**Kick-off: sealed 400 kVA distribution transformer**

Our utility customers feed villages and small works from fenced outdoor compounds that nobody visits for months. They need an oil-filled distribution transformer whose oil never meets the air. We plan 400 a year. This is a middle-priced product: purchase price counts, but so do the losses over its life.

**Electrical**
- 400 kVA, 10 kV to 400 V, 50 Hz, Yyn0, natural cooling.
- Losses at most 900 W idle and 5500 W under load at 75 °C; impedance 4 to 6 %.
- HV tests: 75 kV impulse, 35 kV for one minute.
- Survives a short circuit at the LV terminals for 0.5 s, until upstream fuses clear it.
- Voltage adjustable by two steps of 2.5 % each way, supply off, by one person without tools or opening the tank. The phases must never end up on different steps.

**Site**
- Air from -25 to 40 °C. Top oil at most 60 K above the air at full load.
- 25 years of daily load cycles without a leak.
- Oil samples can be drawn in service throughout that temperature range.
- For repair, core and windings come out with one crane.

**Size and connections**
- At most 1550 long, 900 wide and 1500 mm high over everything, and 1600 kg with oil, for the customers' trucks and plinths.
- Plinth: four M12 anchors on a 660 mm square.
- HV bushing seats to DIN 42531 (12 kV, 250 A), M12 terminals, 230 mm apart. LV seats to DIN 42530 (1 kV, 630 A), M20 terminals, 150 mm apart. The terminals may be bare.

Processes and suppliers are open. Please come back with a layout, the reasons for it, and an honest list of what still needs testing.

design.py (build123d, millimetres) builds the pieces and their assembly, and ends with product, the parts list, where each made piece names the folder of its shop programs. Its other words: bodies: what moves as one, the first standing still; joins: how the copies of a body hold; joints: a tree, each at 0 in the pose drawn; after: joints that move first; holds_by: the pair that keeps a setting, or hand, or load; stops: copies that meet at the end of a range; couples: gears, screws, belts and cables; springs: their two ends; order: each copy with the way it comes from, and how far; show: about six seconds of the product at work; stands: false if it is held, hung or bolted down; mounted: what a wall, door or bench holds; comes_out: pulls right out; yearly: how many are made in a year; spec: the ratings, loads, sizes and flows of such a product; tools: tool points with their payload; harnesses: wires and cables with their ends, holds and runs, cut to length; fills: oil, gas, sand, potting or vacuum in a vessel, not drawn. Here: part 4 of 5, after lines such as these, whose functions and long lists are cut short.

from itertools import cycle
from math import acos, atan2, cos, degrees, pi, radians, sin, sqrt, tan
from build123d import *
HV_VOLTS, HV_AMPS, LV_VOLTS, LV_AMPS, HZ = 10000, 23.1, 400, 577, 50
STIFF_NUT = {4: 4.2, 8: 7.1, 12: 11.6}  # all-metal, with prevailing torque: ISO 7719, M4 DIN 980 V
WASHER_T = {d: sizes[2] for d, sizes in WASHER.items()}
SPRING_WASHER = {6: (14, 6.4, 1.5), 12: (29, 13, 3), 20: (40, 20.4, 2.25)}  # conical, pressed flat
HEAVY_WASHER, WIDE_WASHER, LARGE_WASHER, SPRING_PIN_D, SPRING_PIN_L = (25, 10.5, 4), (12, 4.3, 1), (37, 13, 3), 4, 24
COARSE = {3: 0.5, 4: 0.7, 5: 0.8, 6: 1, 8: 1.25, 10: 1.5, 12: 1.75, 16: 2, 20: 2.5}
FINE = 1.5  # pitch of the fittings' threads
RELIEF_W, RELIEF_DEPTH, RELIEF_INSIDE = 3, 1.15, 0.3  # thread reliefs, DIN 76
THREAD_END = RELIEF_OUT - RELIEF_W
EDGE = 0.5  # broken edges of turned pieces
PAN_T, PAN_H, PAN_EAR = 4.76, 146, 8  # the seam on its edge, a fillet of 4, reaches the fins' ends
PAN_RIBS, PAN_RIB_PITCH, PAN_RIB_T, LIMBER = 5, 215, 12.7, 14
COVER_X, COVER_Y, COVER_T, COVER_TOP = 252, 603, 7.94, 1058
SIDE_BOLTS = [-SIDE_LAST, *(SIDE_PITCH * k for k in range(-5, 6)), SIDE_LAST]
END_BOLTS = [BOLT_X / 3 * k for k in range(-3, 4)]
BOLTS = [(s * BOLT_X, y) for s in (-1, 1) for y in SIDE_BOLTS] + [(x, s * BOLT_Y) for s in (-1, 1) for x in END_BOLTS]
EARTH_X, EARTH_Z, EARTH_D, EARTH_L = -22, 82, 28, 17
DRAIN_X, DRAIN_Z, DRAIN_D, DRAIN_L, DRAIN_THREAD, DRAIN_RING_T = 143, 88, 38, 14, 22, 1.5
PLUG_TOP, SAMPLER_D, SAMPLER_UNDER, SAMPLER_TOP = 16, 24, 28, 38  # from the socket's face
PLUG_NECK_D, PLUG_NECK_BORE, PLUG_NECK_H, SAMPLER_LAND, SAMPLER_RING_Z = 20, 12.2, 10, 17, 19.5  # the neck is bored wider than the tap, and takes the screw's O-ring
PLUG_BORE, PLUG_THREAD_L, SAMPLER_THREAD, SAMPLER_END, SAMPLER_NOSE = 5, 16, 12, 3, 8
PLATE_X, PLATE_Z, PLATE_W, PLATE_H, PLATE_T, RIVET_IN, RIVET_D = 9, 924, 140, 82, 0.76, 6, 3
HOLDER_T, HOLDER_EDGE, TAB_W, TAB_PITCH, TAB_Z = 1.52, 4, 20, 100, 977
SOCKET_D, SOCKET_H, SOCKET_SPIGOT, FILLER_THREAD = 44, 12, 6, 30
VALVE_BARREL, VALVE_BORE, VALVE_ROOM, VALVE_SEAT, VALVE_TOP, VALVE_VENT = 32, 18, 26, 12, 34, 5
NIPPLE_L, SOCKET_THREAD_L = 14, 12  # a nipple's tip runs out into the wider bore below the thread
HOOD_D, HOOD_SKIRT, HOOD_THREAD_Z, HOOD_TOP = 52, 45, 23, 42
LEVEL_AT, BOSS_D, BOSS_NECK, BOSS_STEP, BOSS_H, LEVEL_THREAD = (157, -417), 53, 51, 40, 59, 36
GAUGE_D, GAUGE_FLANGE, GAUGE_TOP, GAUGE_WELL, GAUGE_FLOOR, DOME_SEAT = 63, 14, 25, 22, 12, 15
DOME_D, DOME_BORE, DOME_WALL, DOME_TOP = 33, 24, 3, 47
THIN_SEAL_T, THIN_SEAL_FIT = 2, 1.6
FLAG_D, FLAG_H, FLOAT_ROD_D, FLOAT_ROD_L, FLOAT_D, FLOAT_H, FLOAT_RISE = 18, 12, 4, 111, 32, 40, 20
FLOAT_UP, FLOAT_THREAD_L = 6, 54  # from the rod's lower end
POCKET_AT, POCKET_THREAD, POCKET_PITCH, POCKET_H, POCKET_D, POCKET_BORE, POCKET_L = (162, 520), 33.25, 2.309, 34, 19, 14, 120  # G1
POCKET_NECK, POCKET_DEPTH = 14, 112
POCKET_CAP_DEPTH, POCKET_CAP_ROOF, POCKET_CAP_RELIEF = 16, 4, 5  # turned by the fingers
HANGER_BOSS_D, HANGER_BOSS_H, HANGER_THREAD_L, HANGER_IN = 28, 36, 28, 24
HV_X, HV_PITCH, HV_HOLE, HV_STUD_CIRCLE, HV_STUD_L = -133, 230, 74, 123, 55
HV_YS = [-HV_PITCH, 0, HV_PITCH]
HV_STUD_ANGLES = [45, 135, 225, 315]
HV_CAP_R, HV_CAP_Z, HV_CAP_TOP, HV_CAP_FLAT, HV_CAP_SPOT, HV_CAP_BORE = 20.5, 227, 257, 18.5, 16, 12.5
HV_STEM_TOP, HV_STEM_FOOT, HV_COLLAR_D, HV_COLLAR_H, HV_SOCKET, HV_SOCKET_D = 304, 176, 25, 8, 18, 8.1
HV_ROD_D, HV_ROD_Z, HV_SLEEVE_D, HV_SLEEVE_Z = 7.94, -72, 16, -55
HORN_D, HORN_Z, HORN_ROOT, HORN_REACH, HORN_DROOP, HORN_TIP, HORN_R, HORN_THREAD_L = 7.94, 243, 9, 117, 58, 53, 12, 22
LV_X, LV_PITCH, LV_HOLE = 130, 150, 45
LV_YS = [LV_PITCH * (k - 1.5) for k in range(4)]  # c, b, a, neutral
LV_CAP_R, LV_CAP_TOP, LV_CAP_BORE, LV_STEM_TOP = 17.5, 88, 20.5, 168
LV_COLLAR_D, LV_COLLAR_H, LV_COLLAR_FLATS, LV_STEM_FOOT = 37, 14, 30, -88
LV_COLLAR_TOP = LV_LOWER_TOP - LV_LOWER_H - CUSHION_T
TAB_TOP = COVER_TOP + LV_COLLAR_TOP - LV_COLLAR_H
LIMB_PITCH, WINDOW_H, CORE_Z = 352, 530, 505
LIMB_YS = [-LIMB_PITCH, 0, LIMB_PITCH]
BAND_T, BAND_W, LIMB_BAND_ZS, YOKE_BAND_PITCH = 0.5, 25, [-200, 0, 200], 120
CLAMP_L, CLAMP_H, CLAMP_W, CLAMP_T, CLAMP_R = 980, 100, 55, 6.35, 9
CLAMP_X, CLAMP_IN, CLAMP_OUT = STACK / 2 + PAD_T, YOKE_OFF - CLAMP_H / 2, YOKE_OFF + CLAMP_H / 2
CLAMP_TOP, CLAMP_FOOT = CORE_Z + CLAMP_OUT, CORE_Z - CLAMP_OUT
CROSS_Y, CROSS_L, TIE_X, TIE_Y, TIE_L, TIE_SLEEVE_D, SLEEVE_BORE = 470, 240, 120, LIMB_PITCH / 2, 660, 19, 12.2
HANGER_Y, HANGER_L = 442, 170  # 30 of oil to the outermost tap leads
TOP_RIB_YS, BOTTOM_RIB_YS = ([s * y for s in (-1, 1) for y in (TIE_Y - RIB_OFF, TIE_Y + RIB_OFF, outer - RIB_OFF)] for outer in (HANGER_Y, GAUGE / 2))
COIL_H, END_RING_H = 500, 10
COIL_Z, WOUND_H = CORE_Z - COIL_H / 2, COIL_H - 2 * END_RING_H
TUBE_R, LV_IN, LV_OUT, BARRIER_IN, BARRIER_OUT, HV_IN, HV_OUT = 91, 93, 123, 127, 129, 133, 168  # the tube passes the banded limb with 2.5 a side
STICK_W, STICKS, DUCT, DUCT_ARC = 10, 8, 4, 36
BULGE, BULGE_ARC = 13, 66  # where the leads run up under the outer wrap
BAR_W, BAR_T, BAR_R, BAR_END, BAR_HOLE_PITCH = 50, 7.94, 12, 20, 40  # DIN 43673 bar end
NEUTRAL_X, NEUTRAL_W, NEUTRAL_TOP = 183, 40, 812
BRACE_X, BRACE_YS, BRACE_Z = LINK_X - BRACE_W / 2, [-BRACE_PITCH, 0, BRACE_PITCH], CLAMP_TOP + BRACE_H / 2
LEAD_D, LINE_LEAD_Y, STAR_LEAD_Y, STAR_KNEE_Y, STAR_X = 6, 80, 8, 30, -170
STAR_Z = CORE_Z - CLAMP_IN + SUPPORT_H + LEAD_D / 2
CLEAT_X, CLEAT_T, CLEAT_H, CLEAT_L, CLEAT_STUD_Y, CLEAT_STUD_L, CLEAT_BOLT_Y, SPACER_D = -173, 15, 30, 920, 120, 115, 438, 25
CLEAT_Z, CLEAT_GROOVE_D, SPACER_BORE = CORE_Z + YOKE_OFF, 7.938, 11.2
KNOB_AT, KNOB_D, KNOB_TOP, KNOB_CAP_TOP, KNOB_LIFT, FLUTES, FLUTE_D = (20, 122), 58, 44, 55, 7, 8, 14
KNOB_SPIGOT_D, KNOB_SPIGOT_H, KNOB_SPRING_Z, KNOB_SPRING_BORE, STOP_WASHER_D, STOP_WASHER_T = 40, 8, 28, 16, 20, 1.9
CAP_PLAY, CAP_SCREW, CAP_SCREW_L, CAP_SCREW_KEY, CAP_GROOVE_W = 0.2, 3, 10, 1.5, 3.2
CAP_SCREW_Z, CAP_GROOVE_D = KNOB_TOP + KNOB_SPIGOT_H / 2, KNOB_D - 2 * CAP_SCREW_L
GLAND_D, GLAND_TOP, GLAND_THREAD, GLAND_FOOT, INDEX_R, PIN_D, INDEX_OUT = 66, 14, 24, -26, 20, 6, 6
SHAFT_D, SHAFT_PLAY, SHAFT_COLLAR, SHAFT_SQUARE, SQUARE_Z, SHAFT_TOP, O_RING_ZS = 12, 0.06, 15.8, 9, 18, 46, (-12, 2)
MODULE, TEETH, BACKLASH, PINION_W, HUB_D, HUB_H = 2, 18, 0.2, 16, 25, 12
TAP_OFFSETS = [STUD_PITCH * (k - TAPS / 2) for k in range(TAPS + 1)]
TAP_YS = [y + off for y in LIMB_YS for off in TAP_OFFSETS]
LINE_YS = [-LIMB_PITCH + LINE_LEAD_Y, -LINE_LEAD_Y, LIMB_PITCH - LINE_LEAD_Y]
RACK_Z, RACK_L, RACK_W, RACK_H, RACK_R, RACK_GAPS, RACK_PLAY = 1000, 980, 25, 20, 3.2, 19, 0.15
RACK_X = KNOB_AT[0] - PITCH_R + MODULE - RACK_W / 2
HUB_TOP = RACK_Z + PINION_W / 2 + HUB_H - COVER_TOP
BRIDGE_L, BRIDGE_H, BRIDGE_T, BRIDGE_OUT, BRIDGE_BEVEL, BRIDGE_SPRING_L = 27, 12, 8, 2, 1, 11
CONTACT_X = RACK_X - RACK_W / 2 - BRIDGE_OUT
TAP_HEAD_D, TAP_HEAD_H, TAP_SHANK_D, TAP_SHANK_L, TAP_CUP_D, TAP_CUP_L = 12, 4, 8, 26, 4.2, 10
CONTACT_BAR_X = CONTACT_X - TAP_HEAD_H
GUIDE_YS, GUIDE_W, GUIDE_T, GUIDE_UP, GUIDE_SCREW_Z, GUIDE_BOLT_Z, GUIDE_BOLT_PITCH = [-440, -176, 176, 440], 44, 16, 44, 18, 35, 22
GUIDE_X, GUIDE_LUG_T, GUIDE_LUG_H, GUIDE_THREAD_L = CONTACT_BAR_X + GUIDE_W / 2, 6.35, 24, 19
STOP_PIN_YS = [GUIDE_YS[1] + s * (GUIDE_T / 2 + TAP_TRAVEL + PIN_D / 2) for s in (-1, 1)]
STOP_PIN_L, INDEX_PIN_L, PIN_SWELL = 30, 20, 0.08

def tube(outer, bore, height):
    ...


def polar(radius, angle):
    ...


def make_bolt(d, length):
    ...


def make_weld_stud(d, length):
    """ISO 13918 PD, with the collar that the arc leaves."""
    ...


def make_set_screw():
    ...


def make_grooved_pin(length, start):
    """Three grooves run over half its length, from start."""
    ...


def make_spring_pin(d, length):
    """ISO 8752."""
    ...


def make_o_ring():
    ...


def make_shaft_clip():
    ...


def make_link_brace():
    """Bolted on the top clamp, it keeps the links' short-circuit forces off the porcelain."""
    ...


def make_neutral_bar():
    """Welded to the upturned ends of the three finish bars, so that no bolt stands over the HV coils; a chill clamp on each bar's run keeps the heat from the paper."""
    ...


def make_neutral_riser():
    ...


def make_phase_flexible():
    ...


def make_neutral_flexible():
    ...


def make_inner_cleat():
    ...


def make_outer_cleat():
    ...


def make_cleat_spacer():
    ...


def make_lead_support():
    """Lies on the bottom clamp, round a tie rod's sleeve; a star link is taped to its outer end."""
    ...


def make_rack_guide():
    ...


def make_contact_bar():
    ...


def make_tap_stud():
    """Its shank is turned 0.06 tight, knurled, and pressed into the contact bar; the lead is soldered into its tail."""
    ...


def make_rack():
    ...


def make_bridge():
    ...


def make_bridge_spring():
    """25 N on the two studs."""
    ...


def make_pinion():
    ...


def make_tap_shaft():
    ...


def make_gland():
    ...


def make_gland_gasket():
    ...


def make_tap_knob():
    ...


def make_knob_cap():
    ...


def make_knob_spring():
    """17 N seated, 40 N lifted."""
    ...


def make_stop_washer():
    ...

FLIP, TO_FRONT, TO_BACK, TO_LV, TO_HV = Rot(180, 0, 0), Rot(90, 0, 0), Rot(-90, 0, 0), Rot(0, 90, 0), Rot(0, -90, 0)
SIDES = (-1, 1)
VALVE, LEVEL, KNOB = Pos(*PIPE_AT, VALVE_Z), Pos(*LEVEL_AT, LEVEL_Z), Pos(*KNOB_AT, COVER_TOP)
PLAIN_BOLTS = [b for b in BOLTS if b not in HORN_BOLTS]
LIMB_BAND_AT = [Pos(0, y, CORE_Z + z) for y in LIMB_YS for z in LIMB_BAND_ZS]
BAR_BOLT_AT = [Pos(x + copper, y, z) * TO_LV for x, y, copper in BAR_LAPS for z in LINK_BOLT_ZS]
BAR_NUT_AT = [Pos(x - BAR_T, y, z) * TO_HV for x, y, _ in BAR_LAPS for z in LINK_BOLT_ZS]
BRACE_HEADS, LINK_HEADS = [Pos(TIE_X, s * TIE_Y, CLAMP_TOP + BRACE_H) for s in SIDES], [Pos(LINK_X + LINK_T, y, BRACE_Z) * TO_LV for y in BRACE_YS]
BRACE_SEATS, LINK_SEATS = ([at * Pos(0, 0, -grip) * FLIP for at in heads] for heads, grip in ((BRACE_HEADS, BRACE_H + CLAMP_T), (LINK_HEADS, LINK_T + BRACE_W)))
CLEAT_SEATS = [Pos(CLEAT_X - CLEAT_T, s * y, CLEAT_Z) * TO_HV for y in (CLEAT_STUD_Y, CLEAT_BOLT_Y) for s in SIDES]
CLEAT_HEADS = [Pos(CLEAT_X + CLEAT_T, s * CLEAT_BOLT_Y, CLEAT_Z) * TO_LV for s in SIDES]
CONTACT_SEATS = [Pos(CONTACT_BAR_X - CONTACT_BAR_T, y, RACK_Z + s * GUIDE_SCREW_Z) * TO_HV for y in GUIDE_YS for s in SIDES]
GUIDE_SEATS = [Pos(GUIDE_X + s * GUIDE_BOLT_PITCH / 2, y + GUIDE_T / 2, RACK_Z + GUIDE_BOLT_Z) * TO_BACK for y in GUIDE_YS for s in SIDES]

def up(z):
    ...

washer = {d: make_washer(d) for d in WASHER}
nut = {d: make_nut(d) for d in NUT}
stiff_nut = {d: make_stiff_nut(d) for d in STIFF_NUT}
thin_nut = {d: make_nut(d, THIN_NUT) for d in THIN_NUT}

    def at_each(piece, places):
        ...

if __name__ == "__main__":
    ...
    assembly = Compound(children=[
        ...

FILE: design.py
        Pos(NEUTRAL_X + BAR_T / 2, 0, NEUTRAL_TOP - NEUTRAL_W / 2) * TO_LV * make_neutral_bar(),  # Neutral bar-1
        Pos(NEUTRAL_X, LV_YS[3], NEUTRAL_TOP - NEUTRAL_W) * make_neutral_riser(),  # Neutral riser-1
        *at_each(make_phase_flexible(), [Pos(LV_X, y, TAB_TOP) for y in LV_YS[:3]]),  # Phase flexible
        Pos(LV_X, LV_YS[3], TAB_TOP) * make_neutral_flexible(),  # Neutral flexible-1
        *at_each(washer[12], BAR_BOLT_AT + BAR_NUT_AT),  # Bar washer
        *at_each(tube(*SPRING_WASHER[12]), [at * up(WASHER_T[12]) for at in BAR_BOLT_AT]),  # Bar spring washer
        *at_each(make_bolt(12, 35), [at * up(WASHER_T[12] + SPRING_WASHER[12][2]) for at in BAR_BOLT_AT]),  # Bar bolt
        *at_each(nut[12], [at * up(WASHER_T[12]) for at in BAR_NUT_AT]),  # Bar nut
        Pos(BRACE_X, 0, BRACE_Z) * make_link_brace(),  # Link brace-1
        *at_each(washer[12], BRACE_HEADS + BRACE_SEATS),  # Brace washer
        *at_each(make_bolt(12, 65), [at * up(WASHER_T[12]) for at in BRACE_HEADS]),  # Brace bolt
        *at_each(stiff_nut[12], [at * up(WASHER_T[12]) for at in BRACE_SEATS]),  # Brace nut
        *at_each(washer[8], LINK_HEADS + LINK_SEATS),  # Link washer
        *at_each(make_bolt(8, 80), [at * up(WASHER_T[8]) for at in LINK_HEADS]),  # Link bolt
        *at_each(stiff_nut[8], [at * up(WASHER_T[8]) for at in LINK_SEATS]),  # Link nut
        *at_each(make_lead_support(), [Pos(-TIE_X, s * TIE_Y, CORE_Z - CLAMP_IN) for s in SIDES]),  # Lead support
        *at_each(make_weld_stud(8, CLEAT_STUD_L), [Pos(-CLAMP_X - CLAMP_T - CLEAT_STUD_L, s * CLEAT_STUD_Y, CLEAT_Z) * TO_HV for s in SIDES]),  # Cleat stud
        *at_each(make_cleat_spacer(), [Pos(-CLAMP_X - CLAMP_T, s * CLEAT_STUD_Y, CLEAT_Z) * TO_HV for s in SIDES]),  # Cleat spacer
        Pos(CLEAT_X, 0, CLEAT_Z) * make_inner_cleat(),  # Inner cleat-1
        Pos(CLEAT_X, 0, CLEAT_Z) * make_outer_cleat(),  # Outer cleat-1
        *at_each(washer[8], CLEAT_SEATS + CLEAT_HEADS),  # Cleat washer
        *at_each(make_bolt(8, 45), [at * up(WASHER_T[8]) for at in CLEAT_HEADS]),  # Cleat bolt
        *at_each(stiff_nut[8], [at * up(WASHER_T[8]) for at in CLEAT_SEATS]),  # Cleat nut

        *at_each(make_rack_guide(), [Pos(GUIDE_X, y, RACK_Z) for y in GUIDE_YS]),  # Rack guide
        Pos(CONTACT_BAR_X, 0, RACK_Z) * make_contact_bar(),  # Contact bar-1
        *at_each(make_tap_stud(), [Pos(CONTACT_BAR_X, y, RACK_Z) * TO_LV for y in TAP_YS]),  # Tap stud
        *at_each(tube(*SPRING_WASHER[6]), CONTACT_SEATS + GUIDE_SEATS),  # Guide washer
        *at_each(make_bolt(6, 30), [at * up(SPRING_WASHER[6][2]) for at in CONTACT_SEATS]),  # Contact bar screw
        *at_each(make_bolt(6, 25), [at * up(SPRING_WASHER[6][2]) for at in GUIDE_SEATS]),  # Guide screw
        Pos(RACK_X, 0, RACK_Z) * make_rack(),  # Rack-1
        *at_each(make_grooved_pin(STOP_PIN_L, STOP_PIN_L / 4), [Pos(RACK_X, y, RACK_Z - STOP_PIN_L / 2) for y in STOP_PIN_YS]),  # Stop pin
        *at_each(make_bridge(), [Pos(CONTACT_X, y, RACK_Z) for y in LIMB_YS]),  # Bridge
        *at_each(make_bridge_spring(), [Pos(CONTACT_X + BRIDGE_T, y, RACK_Z) * TO_LV for y in LIMB_YS]),  # Bridge spring
        Pos(*KNOB_AT, RACK_Z) * make_pinion(),  # Pinion-1
        KNOB * Pos(0, SPRING_PIN_L / 2, HUB_TOP - HUB_H / 2) * TO_BACK * make_spring_pin(SPRING_PIN_D, SPRING_PIN_L),  # Pinion pin-1
        KNOB * make_tap_shaft(),  # Tap shaft-1
        *at_each(make_o_ring(), [KNOB * up(z) for z in O_RING_ZS]),  # Shaft O-ring
        KNOB * up(GLAND_TOP) * make_shaft_clip(),  # Shaft clip-1
        KNOB * make_gland(),  # Gland-1
        KNOB * up((THIN_SEAL_FIT - THIN_SEAL_T) / 2) * make_gland_gasket(),  # Gland gasket-1
        KNOB * up(-COVER_T) * FLIP * thin_nut[GLAND_THREAD],  # Gland nut-1
        KNOB * make_tap_knob(),  # Tap knob-1
        KNOB * Pos(INDEX_R, 0, GLAND_TOP - INDEX_OUT) * make_grooved_pin(INDEX_PIN_L, INDEX_PIN_L / 2),  # Index pin-1
        KNOB * up(KNOB_SPRING_Z) * make_knob_spring(),  # Knob spring-1
        KNOB * up(SHAFT_TOP) * make_stop_washer(),  # Stop washer-1
        KNOB * up(SHAFT_TOP + STOP_WASHER_T) * make_bolt(5, 10),  # Knob screw-1
        KNOB * make_knob_cap(),  # Knob cap-1
        KNOB * Pos(0, KNOB_D / 2, CAP_SCREW_Z) * TO_BACK * make_set_screw(),  # Cap screw-1
    ])


# ================================================================ product
PAINT, GLAZE, PAPER, BOARD, LAMINATE = "#9bb9bf paint", "#2e0c1c glaze", "#c8924e plastic", "#b08850 plastic", "#7a4a26 plastic"
STEEL, FREE_STEEL, CORE_STEEL = "mild steel S235", "free-cutting steel 11SMnPb30", "grain-oriented electrical steel"
BRASS, COPPER, NBR = "brass C360", "copper ETP", "rubber NBR"
STAINLESS = {"finish": "stainless steel", "material": "stainless steel"}
ABOVE, BELOW, HV_SIDE, LV_SIDE, NEAR, FAR = [0, 0, 1], [0, 0, -1], [-1, 0, 0], [1, 0, 0], [0, -1, 0], [0, 1, 0]
PHASES = "CBA"
LEAD = "10 mm2 brown"  # copper in oiled crepe paper, not in plastic

CLAMPS = ["Bottom clamp-1", "Bottom clamp-2", "Top clamp-1", "Top clamp-2"]


def made(material, finish, *names):
    return {name: {"folder": name.lower().replace(" ", "_"), "material": material, "finish": finish} for name in names}


def bought(what, *names, **more):
    return {name: {"bought": what, **more} for name in names}


def thread(male, d, pitch, start, end):
    start, end = ([0, 0, p] if isinstance(p, (int, float)) else list(p) for p in (start, end))
    return {"male": male, "d": d, "pitch": pitch, "from": start, "to": end}


def stiff_nuts(standard, d, grams, *names):
    return bought(f"all-metal lock nut {standard} M{d}", *names, finish="zinc steel", material="steel", grams=grams, threads=[thread(False, d, COARSE[d], 0, STIFF_NUT[d])])


def each(name, last, first=1):
    return [f"{name}-{k}" for k in range(first, last + 1)]


def some(name, *numbers):
    return [f"{name}-{k}" for k in numbers]


def put(copies, way=None, travel=None):
    step = {"put": [copies] if isinstance(copies, str) else copies}
    return {**step, "from": way, "travel": travel} if way else step


def led(copies, *path):
    return {**put(copies), "path": [list(move) for move in path]}


def group(name, *steps):
    return {"group": name, "steps": list(steps)}


def into_channels(name, first, lift):
    """Four washers or nuts, led into the clamps from both sides."""
    return [led(some(name, first + 2 * k, first + 2 * k + 1), (0, 0, lift), (s * 130, 0, 0)) for k, s in enumerate(SIDES)]


def locked_nuts(rod, first, lift):
    return [step for name in ("washer", "nut", "lock nut") for step in into_channels(f"{rod} {name}", first, lift)]


def cross_studs(first):
    steps = [put(some("Cross stud", first, first + 1), LV_SIDE, 300)]
    for name in ("washer", "nut", "lock nut"):
        steps += [put(some(f"Cross {name}", 2 * first - 1 + k, 2 * first + 1 + k), way, 110) for k, way in enumerate((HV_SIDE, LV_SIDE))]
    return steps


def centre_studs(first):
    """On the LV side, their washers and nuts go in behind the start bar."""
    steps = [put(f"@centre stud {k}", HV_SIDE, 320) for k in (first, first + 1)]
    for name in ("Insulating washer", "Centre washer", "Centre nut", "Centre lock nut"):
        steps += [put(some(name, 2 * first - 1, 2 * first + 1), HV_SIDE, 110), led(some(name, 2 * first, 2 * first + 2), (32, 0, 0), (0, 70, 0), (80, 0, 0))]
    return steps


def wound(copies):
    return {**put(copies), "in_place": "wound"}


def clamp_pads(k):
    return [*some("Clamp pad", 2 * k + 1, 2 * k + 2), f"Centre pad-{k + 1}"]


def clamp_ribs(k):
    return each("Clamp rib", len(TOP_RIB_YS) * (k + 1), len(TOP_RIB_YS) * k + 1)


def ribbed_clamp(k, *more):
    outside, inside = (LV_SIDE, HV_SIDE) if k % 2 else (HV_SIDE, LV_SIDE)
    return group(f"clamp {k + 1}", put(CLAMPS[k]), put([*clamp_ribs(k), *more], outside, 60), put(clamp_pads(k), inside, 20))


def coil_set(k):
    sticks = 2 * STICKS * (k - 1)
    return group(f"coil set {k}", put(f"LV coil-{k}"), put(f"Finish bar-{k}", ABOVE, COIL_H + 10), put(f"Start bar-{k}", ABOVE, COIL_H + 60),
                 put(some("Bar pad", 2 * k - 1, 2 * k), BELOW, COIL_H + 10),
                 put(f"LV end ring-{2 * k - 1}", BELOW, 20), put(f"LV end ring-{2 * k}", ABOVE, 180), put(f"Core tube-{k}", BELOW, COIL_H + 10),
                 put(each("Duct stick", sticks + STICKS, sticks + 1), BELOW, COIL_H + 10), put(f"Barrier-{k}", BELOW, COIL_H + 10),
                 put(each("Duct stick", sticks + 2 * STICKS, sticks + STICKS + 1), BELOW, COIL_H + 10),
                 put(f"End ring-{2 * k}", BELOW, COIL_H + 10), put(f"HV coil-{k}", BELOW, COIL_H + 10), put(f"End ring-{2 * k - 1}", BELOW, 30))


def hv_bushing(k):
    claws = [put(f"Claw-{4 * (k - 1) + n}", [*polar(1, a), 0], 60) for n, a in enumerate(HV_STUD_ANGLES, 1)]
    return group(f"HV bushing {k}", put(f"HV stem-{k}"), put(f"HV rod-{k}", BELOW, 30), put(f"HV sleeve-{k}", BELOW, 260), put(f"HV cushion-{k}", ABOVE, 110),
                 put(f"HV porcelain-{k}", ABOVE, 370), put(f"HV stem seal-{k}", ABOVE, 90), put(f"HV cap-{k}", ABOVE, 90), put(f"HV nut-{k}", ABOVE, 60),
                 put(f"Clamp ring-{k}", BELOW, 120), *claws)


def under_rim(name):
    sides = [(-1, 0), (1, 0), (0, -1), (0, 1)]
    ends = [0, len(SIDE_BOLTS), 2 * len(SIDE_BOLTS), 2 * len(SIDE_BOLTS) + len(END_BOLTS), len(BOLTS)]
    return [led(each(name, last, first + 1), (0, 0, -22), (200 * x, 200 * y, 0)) for (x, y), first, last in zip(sides, ends, ends[1:])]


def hv_lead(name, coil, y, end, length, way):
    """From the top of a coil's bulge, through the cleat, to a tap stud or a bushing."""
    off = y - LIMB_YS[coil]
    start = {"on": f"HV coil-{coil + 1}", "by": "weld", "at": [-sqrt((HV_OUT + BULGE / 2) ** 2 - off**2), y, COIL_Z + COIL_H - END_RING_H], "out": ABOVE}
    return {"name": name, "after": "Outer cleat-1", "ends": {"coil": start, "end": end}, "holds": {"cleat": {"by": "Outer cleat-1", "at": [CLEAT_X, y, CLEAT_Z], "along": ABOVE}},
            "runs": [{"via": ["coil", 110, "cleat", length, *way, "end"], "dressed": True}], "wires": [[name, "coil.1", "end.1", LEAD, HV_AMPS]]}


def tap_lead(n):
    y, coil = TAP_YS[n], n // len(TAP_OFFSETS)
    end = {"on": f"Tap stud-{n + 1}", "by": "solder", "at": [CONTACT_BAR_X - TAP_SHANK_L, y, RACK_Z], "out": HV_SIDE}
    return hv_lead(f"Tap {PHASES[coil]}{n % len(TAP_OFFSETS) + 2}", coil, y, end, 224, [[CLEAT_X, y, CLAMP_TOP + 30], [-105, y, CLAMP_TOP + 45], [-80, y, RACK_Z]])


def line_lead(coil):
    y, side = LINE_YS[coil], 1 if LINE_YS[coil] > HV_YS[coil] else -1
    z = COVER_TOP + HV_ROD_Z + 6
    end = {"on": f"HV rod-{coil + 1}", "by": "solder", "at": [HV_X, HV_YS[coil] + side * HV_ROD_D / 2, z], "out": [0, side, 0]}  # wrapped round the rod
    return hv_lead(f"Line {PHASES[coil]}", coil, y, end, (178, 215, 178)[coil], [[CLEAT_X, y, CLAMP_TOP + 20], [HV_X, y, z]])


def star_link(coil):
    """From the innermost layer of one coil, down through the gap in its end ring, to that of the next."""
    x, z = -HV_IN - LEAD_D / 2, COIL_Z + END_RING_H
    ys, knees = ((LIMB_YS[coil] + off, LIMB_YS[coil + 1] - off) for off in (STAR_LEAD_Y, STAR_KNEE_Y))
    ends = {name: {"on": f"HV coil-{coil + 1 + k}", "by": "weld", "at": [x, ys[k], z], "out": BELOW} for k, name in enumerate(("near", "far"))}
    support = {"by": "tape", "on": f"Lead support-{coil + 1}", "at": [STAR_X, sum(ys) / 2, STAR_Z], "along": FAR}
    near, far = ([[x, y, STAR_Z], [STAR_X, knee, STAR_Z]] for y, knee in zip(ys, knees))
    return {"name": f"Star {PHASES[coil:coil + 2]}", "after": "Outer cleat-1", "ends": ends, "holds": {"support": support},
            "runs": [{"via": ["near", 202, *near, "support", 202, *far[::-1], "far"], "dressed": True}], "wires": [["Star", "near.1", "far.1", LEAD, HV_AMPS]]}


PIECES = {
    **made(STEEL, PAINT, "Skid", "Skid gusset", "Trough", "Pan end", "Drain end", "Locator pin", "Corner post", "Long fin rod", "Short fin rod", "Long rim", "Short rim", "Long stop", "Short stop",
           "Rim stay", "Drain socket", "Plate lug", "Plate holder", "Cover", "Lifting lug", "Hanger boss", "Guide lug", "Filler pipe", "Filler socket", "Seal eye", "Gauge boss", "Thermometer pocket",
           "Pan rib", "Long ledge", "Short ledge", "Post rod", "Long wall", "Short wall", "Key strip", "Warning holder"),
    **made("stainless steel 304", PAINT, "Slit bar"),
    **made("stainless steel 304", "stainless steel", "Earth pad", "Earth boss", "Valve spring", "Knob spring", "Bridge spring", "Stop washer"),  # the springs' wire is drawn hard
    **made("stainless steel 303", "stainless steel", "Tap shaft"),
    **made("aluminium 5052-H32", "black paint", "Rating plate"),
    **made("aluminium 5052-H32", "#e8b418 paint", "Warning plate"),
    **made(STEEL, "zinc steel", "Upper horn", "Lower horn"),
    **made(STEEL, "yellow zinc steel", "Clamp ring"),
    **made(FREE_STEEL, "zinc steel", "Drain plug"),
    **made(FREE_STEEL, "blackened steel", "Sampling screw"),
    **made(STEEL, "grey paint", "Top clamp", "Bottom clamp", "Clamp rib"),
    **made("aluminium 6063-T6", "aluminium", "Float rod"),
    **made("aluminium A380", "aluminium", "Claw"),
    **made(BRASS, "brass", "Valve body", "Poppet", "Gauge body", "Pocket cap", "HV stem", "LV cap", "Gland"),
    **made(BRASS, "silver", "Tap stud"),
    **made(COPPER, "silver", "Bridge"),
    **made(BRASS, "nickel", "HV cap"),
    **made(COPPER, "copper", "HV rod", "LV stem", "Link a", "Link b", "Link c", "Core earth strip", "Bonding strap"),
    **made("laminated busbar copper", "copper", "Phase flexible", "Neutral flexible"),
    **made("aluminium 1350", "aluminium", "Start bar", "Finish bar", "Neutral bar", "Neutral riser"),
    **made("porcelain", GLAZE, "HV porcelain", "LV porcelain", "LV lower porcelain"),
    **made(NBR, "black rubber", "Cover gasket", "Filler gasket", "Poppet seal", "Gauge gasket", "Dome gasket", "HV gasket", "HV stem seal", "LV gasket", "LV stem seal", "Gland gasket", "Foot pad"),
    **made("acetal (POM)", "#2c2040 plastic", "Valve hood"),
    **made("acetal (POM)", "black plastic", "Tap knob"),
    **made("acetal (POM)", "#b0203c plastic", "Knob cap"),
    **made("PA6", "#c0281e plastic", "Level flag"),
    **made("PSU", "#eaa838 plastic", "Gauge dome"),
    **made("foam", "black rubber", "Float"),  # hard closed-cell nitrile
    **made(CORE_STEEL, "steel", "Bottom yoke", "Top yoke", "Outer limb", "Centre limb"),
    **made("aluminium winding", PAPER, "LV coil", "HV coil"),
    **made("insulation winding", BOARD, "Core tube", "Barrier", "Tie sleeve", "Centre sleeve", "Core band", "HV sleeve"),
    **made("pressboard", BOARD, "Clamp pad", "Centre pad", "Bar pad", "Yoke shield", "Phase barrier", "HV cushion", "LV flange cushion", "LV stem cushion"),
    **made("laminated pressboard", BOARD, "Duct stick", "End ring", "LV end ring"),
    **made("densified wood", "beech", "Foot", "Coil block", "Limb wedge", "Edge wedge", "Inner cleat", "Outer cleat", "Cleat spacer", "Link brace", "Lead support"),
    **made("phenolic laminate", LAMINATE, "Contact bar", "Rack", "Rack guide", "Pinion", "Insulating washer"),
    **bought(f"ISO4026 M{CAP_SCREW}x{CAP_SCREW_L}", "Cap screw", **STAINLESS),
    **bought("ISO4017 M5x10", "Knob screw", **STAINLESS),
    **bought("ISO4017 M6x10", "Plate screw"),
    **bought("ISO4017 M6x25", "Guide screw"),
    **bought("ISO4017 M6x30", "Contact bar screw"),
    **bought("ISO4017 M8x20", "Strip bolt"),
    **bought("ISO4017 M8x45", "Cleat bolt"),
    **bought("ISO4017 M8x80", "Link bolt"),
    **bought("ISO4017 M10x35", "Cover bolt"),
    **bought("ISO4017 M10x40", "Strap bolt"),
    **bought("ISO4017 M10x45", "Horn bolt"),
    **bought("ISO4017 M12x20", "Earth bolt"),
    **bought("ISO4017 M12x35", "Bar bolt"),
    **bought("ISO4017 M12x65", "Foot bolt", "Brace bolt"),
    **stiff_nuts("DIN 980 V", 4, 0.9, "Float nut"),
    **stiff_nuts("ISO 7719", 8, 5, "Strip nut", "Cleat nut", "Link nut"),
    **stiff_nuts("ISO 7719", 12, 14, "Foot nut", "Brace nut"),
    **bought("ISO4032 M8", "Horn nut"),
    **bought("ISO4032 M10", "Cover nut", "Flange nut"),
    **bought("ISO4032 M12", "Tie nut", "Bar nut", "Cross nut", "Centre nut"),
    **bought("ISO4032 M16", "Hanger nut"),
    **bought("ISO4032 M12", "HV nut", finish="brass", material="brass"),
    **bought("ISO4035 M12", "HV lock nut", finish="brass", material="brass"),
    **bought("ISO4032 M20", "LV nut", finish="brass", material="brass"),
    **bought("ISO4035 M12", "Tie lock nut", "Cross lock nut", "Centre lock nut"),
    **bought("ISO4035 M16", "Hanger lock nut"),
    **bought("ISO4035 M24x1.5", "Gland nut"),
    **bought("ISO7089 M6", "Plate washer"),
    **bought("ISO7089 M8", "Strip washer", "Cleat washer", "Link washer"),
    **bought("ISO7089 M10", "Cover washer", "Rim washer", "Flange washer"),
    **bought("ISO7089 M12", "Earth washer", "Foot washer", "Tie washer", "Bar washer", "Brace washer", "Cross washer"),
    **bought("ISO7089 M12", "HV washer", finish="brass", material="brass"),
    **bought("ISO7089 M16", "Hanger washer"),
    **bought("small washer ISO 7092 M20, 34 x 3, brass", "LV washer", finish="brass", material="brass", grams=14),
    **bought("large or penny washer ISO7093 M4, 12 x 1, zinc steel", "Float washer", finish="zinc steel", material="mild steel", grams=0.8),
    **bought("large or penny washer ISO7093 M12, 37 x 3, zinc steel", "Centre washer", finish="zinc steel", material="mild steel", grams=22),
    **bought("heavy washer DIN 7349 M10, 25 x 4, zinc steel", "Horn washer", finish="zinc steel", material="mild steel", grams=12.7),
    **bought("conical washer DIN 6796 M6, 14 x 6.4 x 1.5", "Guide washer", finish="blackened steel", material="spring steel", grams=1.4),
    **bought("conical washer DIN 6796 M12, 29 x 13 x 3", "Bar spring washer", finish="blackened steel", material="spring steel", grams=12),
    **bought("conical washer M20, 40 x 20.4 x 2.25", "LV spring washer", finish="blackened steel", material="spring steel", grams=16),
    **bought(f"ROD M12x{CROSS_L}", "Cross stud", "Centre stud"),
    **bought(f"ROD M16x{HANGER_L}", "Hanger"),
    **bought(f"ROD M12x{TIE_L}", "Tie rod"),
    **bought(f"drawn-arc weld stud M10 x {HV_STUD_L}, ISO 13918 PD", "Flange stud", finish="zinc steel", material=STEEL, grams=28),
    **bought(f"drawn-arc weld stud M8 x {CLEAT_STUD_L}, ISO 13918 PD", "Cleat stud", finish="steel", material=STEEL, grams=40),
    **bought(f"grooved pin ISO 8743 {PIN_D} x {STOP_PIN_L}, centre grooves", "Stop pin", finish="steel", material=FREE_STEEL, grams=6.6),
    **bought(f"grooved pin ISO 8741 {PIN_D} x {INDEX_PIN_L}, half-length grooves", "Index pin", **STAINLESS, grams=4.4),
    **bought(f"RIVET {RIVET_D}x{PLATE_T + HOLDER_T:.2f}", "Plate rivet"),
    **bought("ORING 9x1.8", "Shaft O-ring", "Sampler O-ring", material=NBR),
    **bought("DIN6799 9", "Shaft clip", **STAINLESS),
    **bought("slotted spring pin ISO 8752 4 x 24, heavy duty, 11.24 kN", "Pinion pin", finish="oiled spring steel", material="spring steel", grams=1.4),
    **bought("slotted spring pin ISO 8752 3 x 16, stainless", "Hood pin", **STAINLESS, grams=0.5),
    **bought("flat sealing ring DIN 7603 22 x 27 x 1.5, copper, for M22", "Drain ring", finish="copper", material="copper, annealed", grams=2.48),
}
THREADS = {
    "Flange stud": [thread(True, 10, 1.5, 0, -30)],
    "Cleat stud": [thread(True, 8, 1.25, 0, -30)],
    "Drain plug": [thread(True, DRAIN_THREAD, FINE, THREAD_END, -NIPPLE_L), thread(False, SAMPLER_THREAD, COARSE[SAMPLER_THREAD], PLUG_TOP, PLUG_TOP - PLUG_THREAD_L)],
    "Sampling screw": [thread(True, SAMPLER_THREAD, COARSE[SAMPLER_THREAD], SAMPLER_LAND - RELIEF_W, SAMPLER_END)],
    "Drain socket": [thread(False, DRAIN_THREAD, FINE, DRAIN_L, -PAN_T)],
    "Filler socket": [thread(False, FILLER_THREAD, FINE, SOCKET_H - EDGE, SOCKET_H - SOCKET_THREAD_L)],
    "Valve body": [thread(True, FILLER_THREAD, FINE, -RELIEF_W, -NIPPLE_L), thread(True, VALVE_BARREL, FINE, HOOD_THREAD_Z - 2, VALVE_TOP)],
    "Valve hood": [thread(False, VALVE_BARREL, FINE, HOOD_THREAD_Z, VALVE_TOP - RELIEF_W)],
    "Gauge boss": [thread(False, LEVEL_THREAD, FINE, BOSS_H - EDGE, BOSS_H - SOCKET_THREAD_L)],
    "Gauge body": [thread(True, LEVEL_THREAD, FINE, -RELIEF_W, -NIPPLE_L), thread(False, DOME_D, FINE, GAUGE_TOP, DOME_SEAT + RELIEF_W)],
    "Gauge dome": [thread(True, DOME_D, FINE, GAUGE_TOP + 1, DOME_SEAT + THIN_SEAL_FIT)],
    "Thermometer pocket": [thread(True, POCKET_THREAD, POCKET_PITCH, POCKET_NECK + 2, POCKET_H)],
    "Pocket cap": [thread(False, POCKET_THREAD, POCKET_PITCH, -POCKET_CAP_DEPTH, -POCKET_CAP_RELIEF)],
    "Level flag": [thread(False, FLOAT_ROD_D, COARSE[FLOAT_ROD_D], 0, FLAG_H)],
    "Float rod": [thread(True, FLOAT_ROD_D, COARSE[FLOAT_ROD_D], *ends) for ends in ((0, FLOAT_THREAD_L), (FLOAT_ROD_L - FLAG_H, FLOAT_ROD_L))],
    "Earth boss": [thread(False, 12, COARSE[12], EARTH_L, 0)],
    "Hanger boss": [thread(False, 16, COARSE[16], 0, HANGER_THREAD_L)],
    "HV cap": [thread(False, 8, 1.25, (-HV_CAP_FLAT, 0, HORN_Z), (-6, 0, HORN_Z))],
    "Upper horn": [thread(True, 8, 1.25, (-HORN_ROOT - HORN_THREAD_L, 0, 0), (-HORN_ROOT, 0, 0))],
    "HV stem": [thread(True, 12, 1.75, HV_CAP_TOP - 6, HV_STEM_TOP)],
    "LV stem": [thread(True, 20, 2.5, LV_CAP_TOP - 8, LV_STEM_TOP), thread(True, 20, 2.5, LV_COLLAR_TOP - LV_COLLAR_H - 6, LV_STEM_FOOT)],
    "Knob cap": [thread(False, CAP_SCREW, COARSE[CAP_SCREW], (0, KNOB_D / 2, CAP_SCREW_Z), (0, KNOB_SPIGOT_D / 2, CAP_SCREW_Z))],
    "Gland": [thread(True, GLAND_THREAD, FINE, THREAD_END, GLAND_FOOT)],
}
for piece, threads in THREADS.items():
    PIECES[piece]["threads"] = threads

LIMBS = ["Outer limb-1", "Centre limb-1", "Outer limb-2"]
YOKES = ["Bottom yoke-1", "Top yoke-1"]
LIMB_BANDS = [each("Core band", len(LIMB_BAND_ZS) * (k + 1), len(LIMB_BAND_ZS) * k + 1) for k in range(3)]
YOKE_BANDS = [each("Core band", len(LIMB_BAND_AT) + 4 * (k + 1), len(LIMB_BAND_AT) + 4 * k + 1) for k in range(2)]
LINKS = ["Link c-1", "Link b-1", "Link a-1"]
WELDS = [  # MAG, with 309L wire on stainless; ribs, ledges and stops stitched; the studs by drawn arc, the neutral by TIG, the coil bars and the leads' ends by cold pressure
    *(("Trough-1", c) for c in [*each("Skid", 2), "Pan end-1", "Drain end-1", *each("Locator pin", 4), *each("Long wall", 2)]),
    *((rib, to) for rib in each("Pan rib", PAN_RIBS) for to in ("Trough-1", *each("Long ledge", 2))),
    *((ledge, to) for ledge in each("Long ledge", 2) for to in ("Trough-1", *each("Short ledge", 2))), ("Short ledge-1", "Drain end-1"), ("Short ledge-2", "Pan end-1"),
    *((gusset, to) for gusset, skid in zip(each("Skid gusset", 4), some("Skid", 2, 1, 1, 2)) for to in (skid, "Trough-1")),
    ("Drain end-1", "Short wall-1"), ("Pan end-1", "Short wall-2"), ("Drain end-1", "Earth pad-1"), ("Earth pad-1", "Earth boss-1"), ("Drain end-1", "Drain socket-1"),
    ("Drain end-1", "Seal eye-2"), *zip(each("Corner post", 4), each("Post rod", 4)),
    *((f"Corner post-{n}", to) for n, (a, b) in enumerate([(1, 1), (1, 2), (2, 2), (2, 1)], 1)
      for to in (f"Long wall-{a}", f"Short wall-{b}", f"Long rim-{a}", f"Short rim-{b}", "Trough-1", ("Drain end-1", "Pan end-1")[b - 1])),
    *((f"{kind} wall-{k}", c) for kind in ("Long", "Short") for k in (1, 2) for c in [f"{kind} rim-{k}", *some(f"{kind} fin rod", 2 * k - 1, 2 * k)]),
    *((f"{kind} rim-{k}", f"{kind} stop-{k}") for kind in ("Long", "Short") for k in (1, 2)),
    *((a, b) for a in each("Long rim", 2) for b in each("Short rim", 2)),
    *((f"Rim stay-{n}", f"{to}-{(n + 1) // 2}") for n in range(1, 5) for to in ("Long rim", "Long wall")),
    *(("Short fin rod-2", c) for c in each("Plate lug", 2)),
    *(("Cover-1", c) for c in [*each("Slit bar", 3), *each("Key strip", 2), *each("Lifting lug", 4), *each("Hanger boss", 4), *each("Guide lug", 4), *each("Flange stud", 12),
                               "Filler pipe-1", "Gauge boss-1", "Thermometer pocket-1"]),
    ("Filler pipe-1", "Filler socket-1"), ("Filler pipe-1", "Seal eye-1"), ("Filler pipe-1", "Warning holder-1"),
    *((clamp, rib) for k, clamp in enumerate(CLAMPS) for rib in clamp_ribs(k)),
    *(("Top clamp-1", c) for c in each("Cleat stud", 2)),
    *((f"LV coil-{k}", f"{bar}-{k}") for k in (1, 2, 3) for bar in ("Start bar", "Finish bar")),
    *(("Neutral bar-1", c) for c in [*each("Finish bar", 3), "Neutral riser-1"]),
]
GLUED = [  # in the coils, the paper's epoxy bonds in the drying oven
    *((c, f"LV coil-{k}") for k in (1, 2, 3) for c in (f"Core tube-{k}", *some("Bar pad", 2 * k - 1, 2 * k))),
    *((f"Duct stick-{STICKS * (2 * k + gap) + n}", f"{to}-{k + 1}") for k in range(3) for gap, coil in enumerate(("LV coil", "HV coil")) for n in range(1, STICKS + 1) for to in (coil, "Barrier")),
    *((f"{ring}-{n}", f"{coil}-{(n + 1) // 2}") for ring, coil in (("End ring", "HV coil"), ("LV end ring", "LV coil")) for n in range(1, 7)),
    *((c, clamp) for k, clamp in enumerate(CLAMPS) for c in [*clamp_pads(k), *each("Coil block", 6 * k + 6, 6 * k + 1)]),
    *((band, core) for core, bands in zip(LIMBS + YOKES, LIMB_BANDS + YOKE_BANDS) for band in bands),
    *((f"Yoke shield-{n // 2 + 1}", band) for n, band in enumerate(YOKE_BANDS[0] + YOKE_BANDS[1])), *((c, "Bottom clamp-1") for c in each("Lead support", 2)),
    *((f"{kind} wedge-{2 * k + n}", band) for k, bands in enumerate(LIMB_BANDS) for band in bands for kind in ("Limb", "Edge") for n in (1, 2)),
    *((limb, yoke) for limb in LIMBS for yoke in YOKES),  # the varnish on the interleaved joints, which the clamps squeeze
    *((f"{c}-{n}", f"{on}-{(n + 1) // 2}") for c, on in (("Foot pad", "Foot"), ("Tie sleeve", "Bottom clamp")) for n in range(1, 5)),
    *((f"HV sleeve-{k}", f"HV rod-{k}") for k in (1, 2, 3)),
    *zip(each("Centre sleeve", 4), each("Centre stud", 4)),
    ("Poppet seal-1", "Poppet-1"),
    ("Gland nut-1", "Gland-1"), ("Knob screw-1", "Tap shaft-1"),  # thread locker
]
BRAZED = [*((f"HV rod-{k}", f"HV stem-{k}") for k in (1, 2, 3)), *zip(each("Phase flexible", 3), LINKS)]
PRESSED = [
    *((c, "Contact bar-1") for c in each("Tap stud", len(TAP_YS))), *((c, "Rack-1") for c in each("Stop pin", 2)),
    ("Pinion pin-1", "Tap shaft-1"), ("Pinion pin-1", "Pinion-1"), ("Index pin-1", "Tap knob-1"), ("Hood pin-1", "Valve body-1"),
]

ORDER = [
    *(group(f"post {n}", put(f"Corner post-{n}"), put(f"Post rod-{n}", way, 20)) for n, way in enumerate((NEAR, FAR, FAR, NEAR), 1)),
    group("tank", put("Trough-1"), put(each("Skid", 2), BELOW, 20), put("Drain end-1", NEAR, 20), put("Pan end-1", FAR, 20), put(each("Locator pin", 4), ABOVE, 160),
          put(each("Skid gusset", 4), ABOVE, 160), put("Earth pad-1", NEAR, 20), put(["Earth boss-1", "Drain socket-1"], NEAR, 20), put("Seal eye-2", NEAR, 30),
          put(each("Pan rib", PAN_RIBS), ABOVE, 160),
          put("Long wall-1", ABOVE, 30), put("Long wall-2", ABOVE, 860), put(each("Short wall", 2), ABOVE, 860), *(put(f"@post {n}", ABOVE, 840) for n in range(1, 5)),
          *(led(f"Long ledge-{n}", (-10 * s, 0, 0), (0, 0, 880)) for n, s in enumerate(SIDES, 1)), *(led(f"Short ledge-{n}", (0, -10 * s, 0), (0, 0, 880)) for n, s in enumerate(SIDES, 1)),
          put(some("Long fin rod", 1, 2), HV_SIDE, 20), put(some("Long fin rod", 3, 4), LV_SIDE, 20), put(some("Short fin rod", 1, 2), NEAR, 20), put(some("Short fin rod", 3, 4), FAR, 20),
          put(each("Long rim", 2), ABOVE, 30), put(each("Short rim", 2), ABOVE, 60), put(each("Long stop", 2), ABOVE, 20), put(each("Short stop", 2), ABOVE, 20),
          put(some("Rim stay", 1, 2), HV_SIDE, 60), put(some("Rim stay", 3, 4), LV_SIDE, 60), put(each("Plate lug", 2), NEAR, 20)),

    *(coil_set(k) for k in (1, 2, 3)),
    *(hv_bushing(k) for k in (1, 2, 3)),
    group("contact bar", put("Contact bar-1"), put(each("Tap stud", len(TAP_YS)), LV_SIDE, 40)),
    group("tap changer", put("Rack-1"), put(some("Rack guide", 3, 4), FAR, 340), put("Rack guide-2", NEAR, 340), put("Rack guide-1", NEAR, 80), put(each("Stop pin", 2), ABOVE, 70),
          put(each("Bridge spring", 3), HV_SIDE, 40), put(each("Bridge", 3), HV_SIDE, 30), put("@contact bar", HV_SIDE, 20),
          put(each("Guide washer", 8), HV_SIDE, 30), put(each("Contact bar screw", 8), HV_SIDE, 50)),
    group("tap shaft", put("Tap shaft-1"), put(each("Shaft O-ring", 2), ABOVE, 70), put("Gland-1", ABOVE, 80), put("Shaft clip-1", HV_SIDE, 50)),
    group("knob", put("Tap knob-1"), put("Index pin-1", BELOW, 20)),
    group("cover", put("Cover-1"), put(each("Slit bar", 3), ABOVE, 20),
          put([*each("Lifting lug", 4), *each("Flange stud", 12), "Gauge boss-1"], ABOVE, 20), put("Thermometer pocket-1", ABOVE, 170),
          put("Filler pipe-1", ABOVE, 80), put("Filler socket-1", ABOVE, 20), put("Seal eye-1", NEAR, 80), put("Warning holder-1", NEAR, 80), put([*each("Hanger boss", 4), *each("Guide lug", 4), *each("Key strip", 2)], BELOW, 100),
          put("Gland gasket-1", ABOVE, 280), put("@tap shaft", ABOVE, 340), put("Gland nut-1", BELOW, 100), put("Pinion-1", BELOW, 70), led("Pinion pin-1", (0, -30, 0), (0, 0, -60)),
          led("@tap changer", (-10, 0, 0), (0, 0, -100)),
          led(each("Guide washer", 16, 9), (0, 5, 0), (70, 0, 0), (0, 0, -100)), led(each("Guide screw", 8), (0, 28, 0), (70, 0, 0), (0, 0, -100)),
          put("@knob", ABOVE, 260), put("Knob spring-1", ABOVE, 250), put("Stop washer-1", ABOVE, 230), put("Knob screw-1", ABOVE, 230), put("Knob cap-1", ABOVE, 230),
          led("Cap screw-1", (0, 15, 0), (0, 0, 230)),
          put(each("LV gasket", 4), ABOVE, 280), put(each("LV porcelain", 4), ABOVE, 290), put(each("LV flange cushion", 4), BELOW, 100), put(each("LV lower porcelain", 4), BELOW, 100),
          put(each("LV stem cushion", 4), BELOW, 70), put(each("LV stem", 4), BELOW, 270), put(each("LV stem seal", 4), ABOVE, 210), put(each("LV cap", 4), ABOVE, 210),
          *(put(each(name, first + 3, first), ABOVE, 180) for name, first in (("LV nut", 1), ("LV nut", 5), ("LV washer", 1), ("LV washer", 5), ("LV nut", 9))),
          put(each("HV gasket", 3), ABOVE, 280), *(put(f"@HV bushing {k}", ABOVE, 390) for k in (1, 2, 3)),
          *(led(some(name, n, n + 4, n + 8), (0, 0, 18), (*polar(25, a), 0), (0, 0, 270)) for name in ("Flange washer", "Flange nut") for n, a in enumerate(HV_STUD_ANGLES, 1)),
          *(put(each(name, first + 2, first), ABOVE, 50) for name, first in (("HV washer", 1), ("HV washer", 4), ("HV nut", 4), ("HV lock nut", 1))),
          put(each("Hanger", 4), BELOW, 100), put(each("Hanger nut", 4), BELOW, 60), put(each("Hanger washer", 4), BELOW, 50)),

    ribbed_clamp(0), ribbed_clamp(1), ribbed_clamp(2, *each("Cleat stud", 2)), ribbed_clamp(3),
    *(group(f"centre stud {k}", put(f"Centre stud-{k}"), put(f"Centre sleeve-{k}", HV_SIDE, CROSS_L)) for k in range(1, 5)),
    group("neutral", put("Neutral bar-1"), put("Neutral riser-1", HV_SIDE, 20)),
    *(group(f"link {k}", put(copy), put(f"Phase flexible-{k}", LV_SIDE, 80)) for k, copy in enumerate(LINKS, 1)),
    *(group(f"phase barrier {k}", put(f"Phase barrier-{k}"), put(f"Yoke shield-{k}", BELOW, 20), put(f"Yoke shield-{k + 2}", ABOVE, 20)) for k in (1, 2)),
    group("active part", put("Bottom yoke-1"), put(LIMBS, ABOVE, 180), *(wound(bands) for bands in LIMB_BANDS), wound(YOKE_BANDS[0]),
          put("@clamp 1", HV_SIDE, 20), put("@clamp 2", LV_SIDE, 20), *centre_studs(1), *cross_studs(1),
          put(each("Foot", 2), BELOW, 50), put(each("Foot pad", 4), BELOW, 20),
          put(each("Foot washer", 4), BELOW, 30), put(each("Foot bolt", 4), BELOW, 100), *into_channels("Foot washer", 5, 20), *into_channels("Foot nut", 1, 20),
          put([*each("Coil block", 12), *each("Lead support", 2)], ABOVE, 750), *(put(f"@coil set {k}", ABOVE, 700) for k in (1, 2, 3)),
          put(each("Limb wedge", 6), ABOVE, 700), put(each("Edge wedge", 6), ABOVE, 700),
          put("Top yoke-1", ABOVE, 190),  # laced in sheet by sheet
          wound(YOKE_BANDS[1]), *(put(f"@phase barrier {k}", HV_SIDE, 300) for k in (1, 2)),
          put(each("Coil block", 24, 13), ABOVE, 210), put(each("Tie sleeve", 4), ABOVE, 750), put("@clamp 3", ABOVE, 150), put("@clamp 4", ABOVE, 150), put("Core earth strip-1", ABOVE, 100),
          put("Strip washer-1", ABOVE, 50), put("Strip bolt-1", ABOVE, 70), *(led(copy, (0, 0, -18), (0, 30, 0), (130, 0, 0)) for copy in ("Strip washer-2", "Strip nut-1")),
          put(each("Tie rod", 4), ABOVE, 780), *locked_nuts("Tie", 1, -30), *locked_nuts("Tie", 5, 30), *centre_studs(3), *cross_studs(3),  # the coils are pressed first, and again after drying
          put("Link brace-1", ABOVE, 50), put(each("Brace washer", 2), ABOVE, 20), put(each("Brace bolt", 2), ABOVE, 80),
          *(led(copies, (0, 0, -20), (130, 0, 0)) for copies in (each("Brace washer", 4, 3), each("Brace nut", 2))),
          put("@neutral", LV_SIDE, 120), *(put(f"@link {k}", ABOVE, 160) for k in (1, 2, 3)),
          put(each("Link washer", 3), LV_SIDE, 50), put(each("Link bolt", 3), LV_SIDE, 130), *(led(copies, (-12, 0, 0), (0, 0, 110)) for copies in (each("Link washer", 6, 4), each("Link nut", 3))),
          put("Neutral flexible-1", LV_SIDE, 120), *(put(each(name, len(BAR_BOLT_AT)), LV_SIDE, 80) for name in ("Bar washer", "Bar spring washer", "Bar bolt")),
          *(led(some(name, first + 2 * k, first + 2 * k + 1), (-22, 0, 0), (0, aside, 0), (100, 0, 0))
            for name, first in (("Bar washer", len(BAR_BOLT_AT) + 1), ("Bar nut", 1)) for k, aside in enumerate((42, 42, -42, -42))),
          put("@cover", ABOVE, 150), *into_channels("Hanger washer", 5, -36), *into_channels("Hanger nut", 5, -36), *into_channels("Hanger lock nut", 1, -20),
          *(led(each(name, last, last - 3), (0, 0, -29), (-400, 0, 0)) for name, last in (("LV washer", 12), ("LV spring washer", 4), ("LV nut", 16))),
          put(each("Cleat spacer", 2), HV_SIDE, 180), put("Inner cleat-1", HV_SIDE, 120), put("Outer cleat-1", HV_SIDE, 100),
          *(led(f"{name}-{first + k}", (out, 0, 0), (0, 0, -26), (0, s * 200, 0)) for name, first, out in (("Cleat washer", 5, 2), ("Cleat bolt", 1, 46)) for k, s in enumerate(SIDES)),
          put(each("Cleat washer", 4), HV_SIDE, 80), put(each("Cleat nut", 4), HV_SIDE, 80)),

    group("poppet", put("Poppet-1"), put("Poppet seal-1", BELOW, 10)),
    group("relief valve", put("Valve body-1"), put("@poppet", ABOVE, 30), put("Valve spring-1", ABOVE, 30), put("Valve hood-1", ABOVE, 30), put("Hood pin-1", FAR, 30)),
    group("flag", put("Float rod-1"), put("Level flag-1", ABOVE, 20)),
    group("level gauge", put("Gauge body-1"), put("@flag", ABOVE, 120), *(put(c, BELOW, 60) for c in ("Float nut-1", "Float washer-1", "Float-1", "Float washer-2", "Float nut-2")),
          put("Dome gasket-1", ABOVE, 40), put("Gauge dome-1", ABOVE, 40)),
    group("sampling screw", put("Sampling screw-1"), put("Sampler O-ring-1", FAR, 40)),
    group("drain plug", put("Drain plug-1"), put("@sampling screw", NEAR, 40)),
    group("rating plate", put("Plate holder-1"), put("Rating plate-1", NEAR, 10), put(each("Plate rivet", 4), NEAR, 10)),

    put("@tank"), put("Drain ring-1", NEAR, 120), put("@drain plug", NEAR, 130), put("Cover gasket-1", ABOVE, 20), put("@active part", ABOVE, 1030),
    put("Bonding strap-1", FAR, 130), put(each("Cover washer", len(PLAIN_BOLTS)), ABOVE, 320), put([*each("Cover bolt", len(PLAIN_BOLTS) - 1), "Strap bolt-1"], ABOVE, 350),
    put(each("Lower horn", 3), ABOVE, 320), put(each("Horn washer", 3), ABOVE, 320), put(each("Horn bolt", 3), ABOVE, 350), *under_rim("Rim washer"), *under_rim("Cover nut"),
    put("Gauge gasket-1", ABOVE, 260), put("@level gauge", ABOVE, 340), put("Filler gasket-1", ABOVE, 60), put("@relief valve", ABOVE, 80), put("Pocket cap-1", ABOVE, 300),
    *(step for k in (1, 2, 3) for step in (group(f"horn {k}", put(f"Upper horn-{k}"), put(f"Horn nut-{k}", LV_SIDE, 25)), put(f"@horn {k}", HV_SIDE, 280))),
    put("Earth washer-1", NEAR, 120), put("Earth washer-2", NEAR, 120), put("Earth bolt-1", NEAR, 130),
    put("@rating plate", NEAR, 20), put(each("Plate washer", 2), NEAR, 20), put(each("Plate screw", 2), NEAR, 20),
    put("Warning plate-1", NEAR, 10), put(each("Plate rivet", 8, 5), NEAR, 10),
]

# Supply: 10 kV, 23.1 A, from the site's fused switch to the three HV stems. Output: 400 V, 577 A, at the four LV stems. No auxiliary circuit.
product = {
    "name": "Hermetic oil-filled distribution transformer, 400 kVA, 10/0.4 kV",
    "yearly": 400,
    "pieces": PIECES,
    "bodies": {
        "tank": [],
        "tap shaft": ["Tap shaft-1", "Pinion-1", "Pinion pin-1", "Shaft clip-1", *each("Shaft O-ring", 2), "Stop washer-1", "Knob screw-1", "Knob spring-1"],
        "tap knob": ["Tap knob-1", "Knob cap-1", "Cap screw-1", "Index pin-1"],
        "tap rack": ["Rack-1", *each("Stop pin", 2), *each("Bridge", 3), *each("Bridge spring", 3)],  # each bridge floats in its pocket, on its spring
        "filler": ["Valve body-1", "Valve hood-1", "Hood pin-1", "Valve spring-1"],
        "poppet": ["Poppet-1", "Poppet seal-1"],
        "float": ["Float-1", "Float rod-1", "Level flag-1", *each("Float washer", 2), *each("Float nut", 2)],
        "drain plug": ["Drain plug-1"],
        "sampling screw": ["Sampling screw-1", "Sampler O-ring-1"],
        "pocket cap": ["Pocket cap-1"],
    },
    "joins": [[a, b, how] for how, pairs in (("weld", WELDS), ("glue", GLUED), ("solder", BRAZED), ("press", PRESSED)) for a, b in pairs],
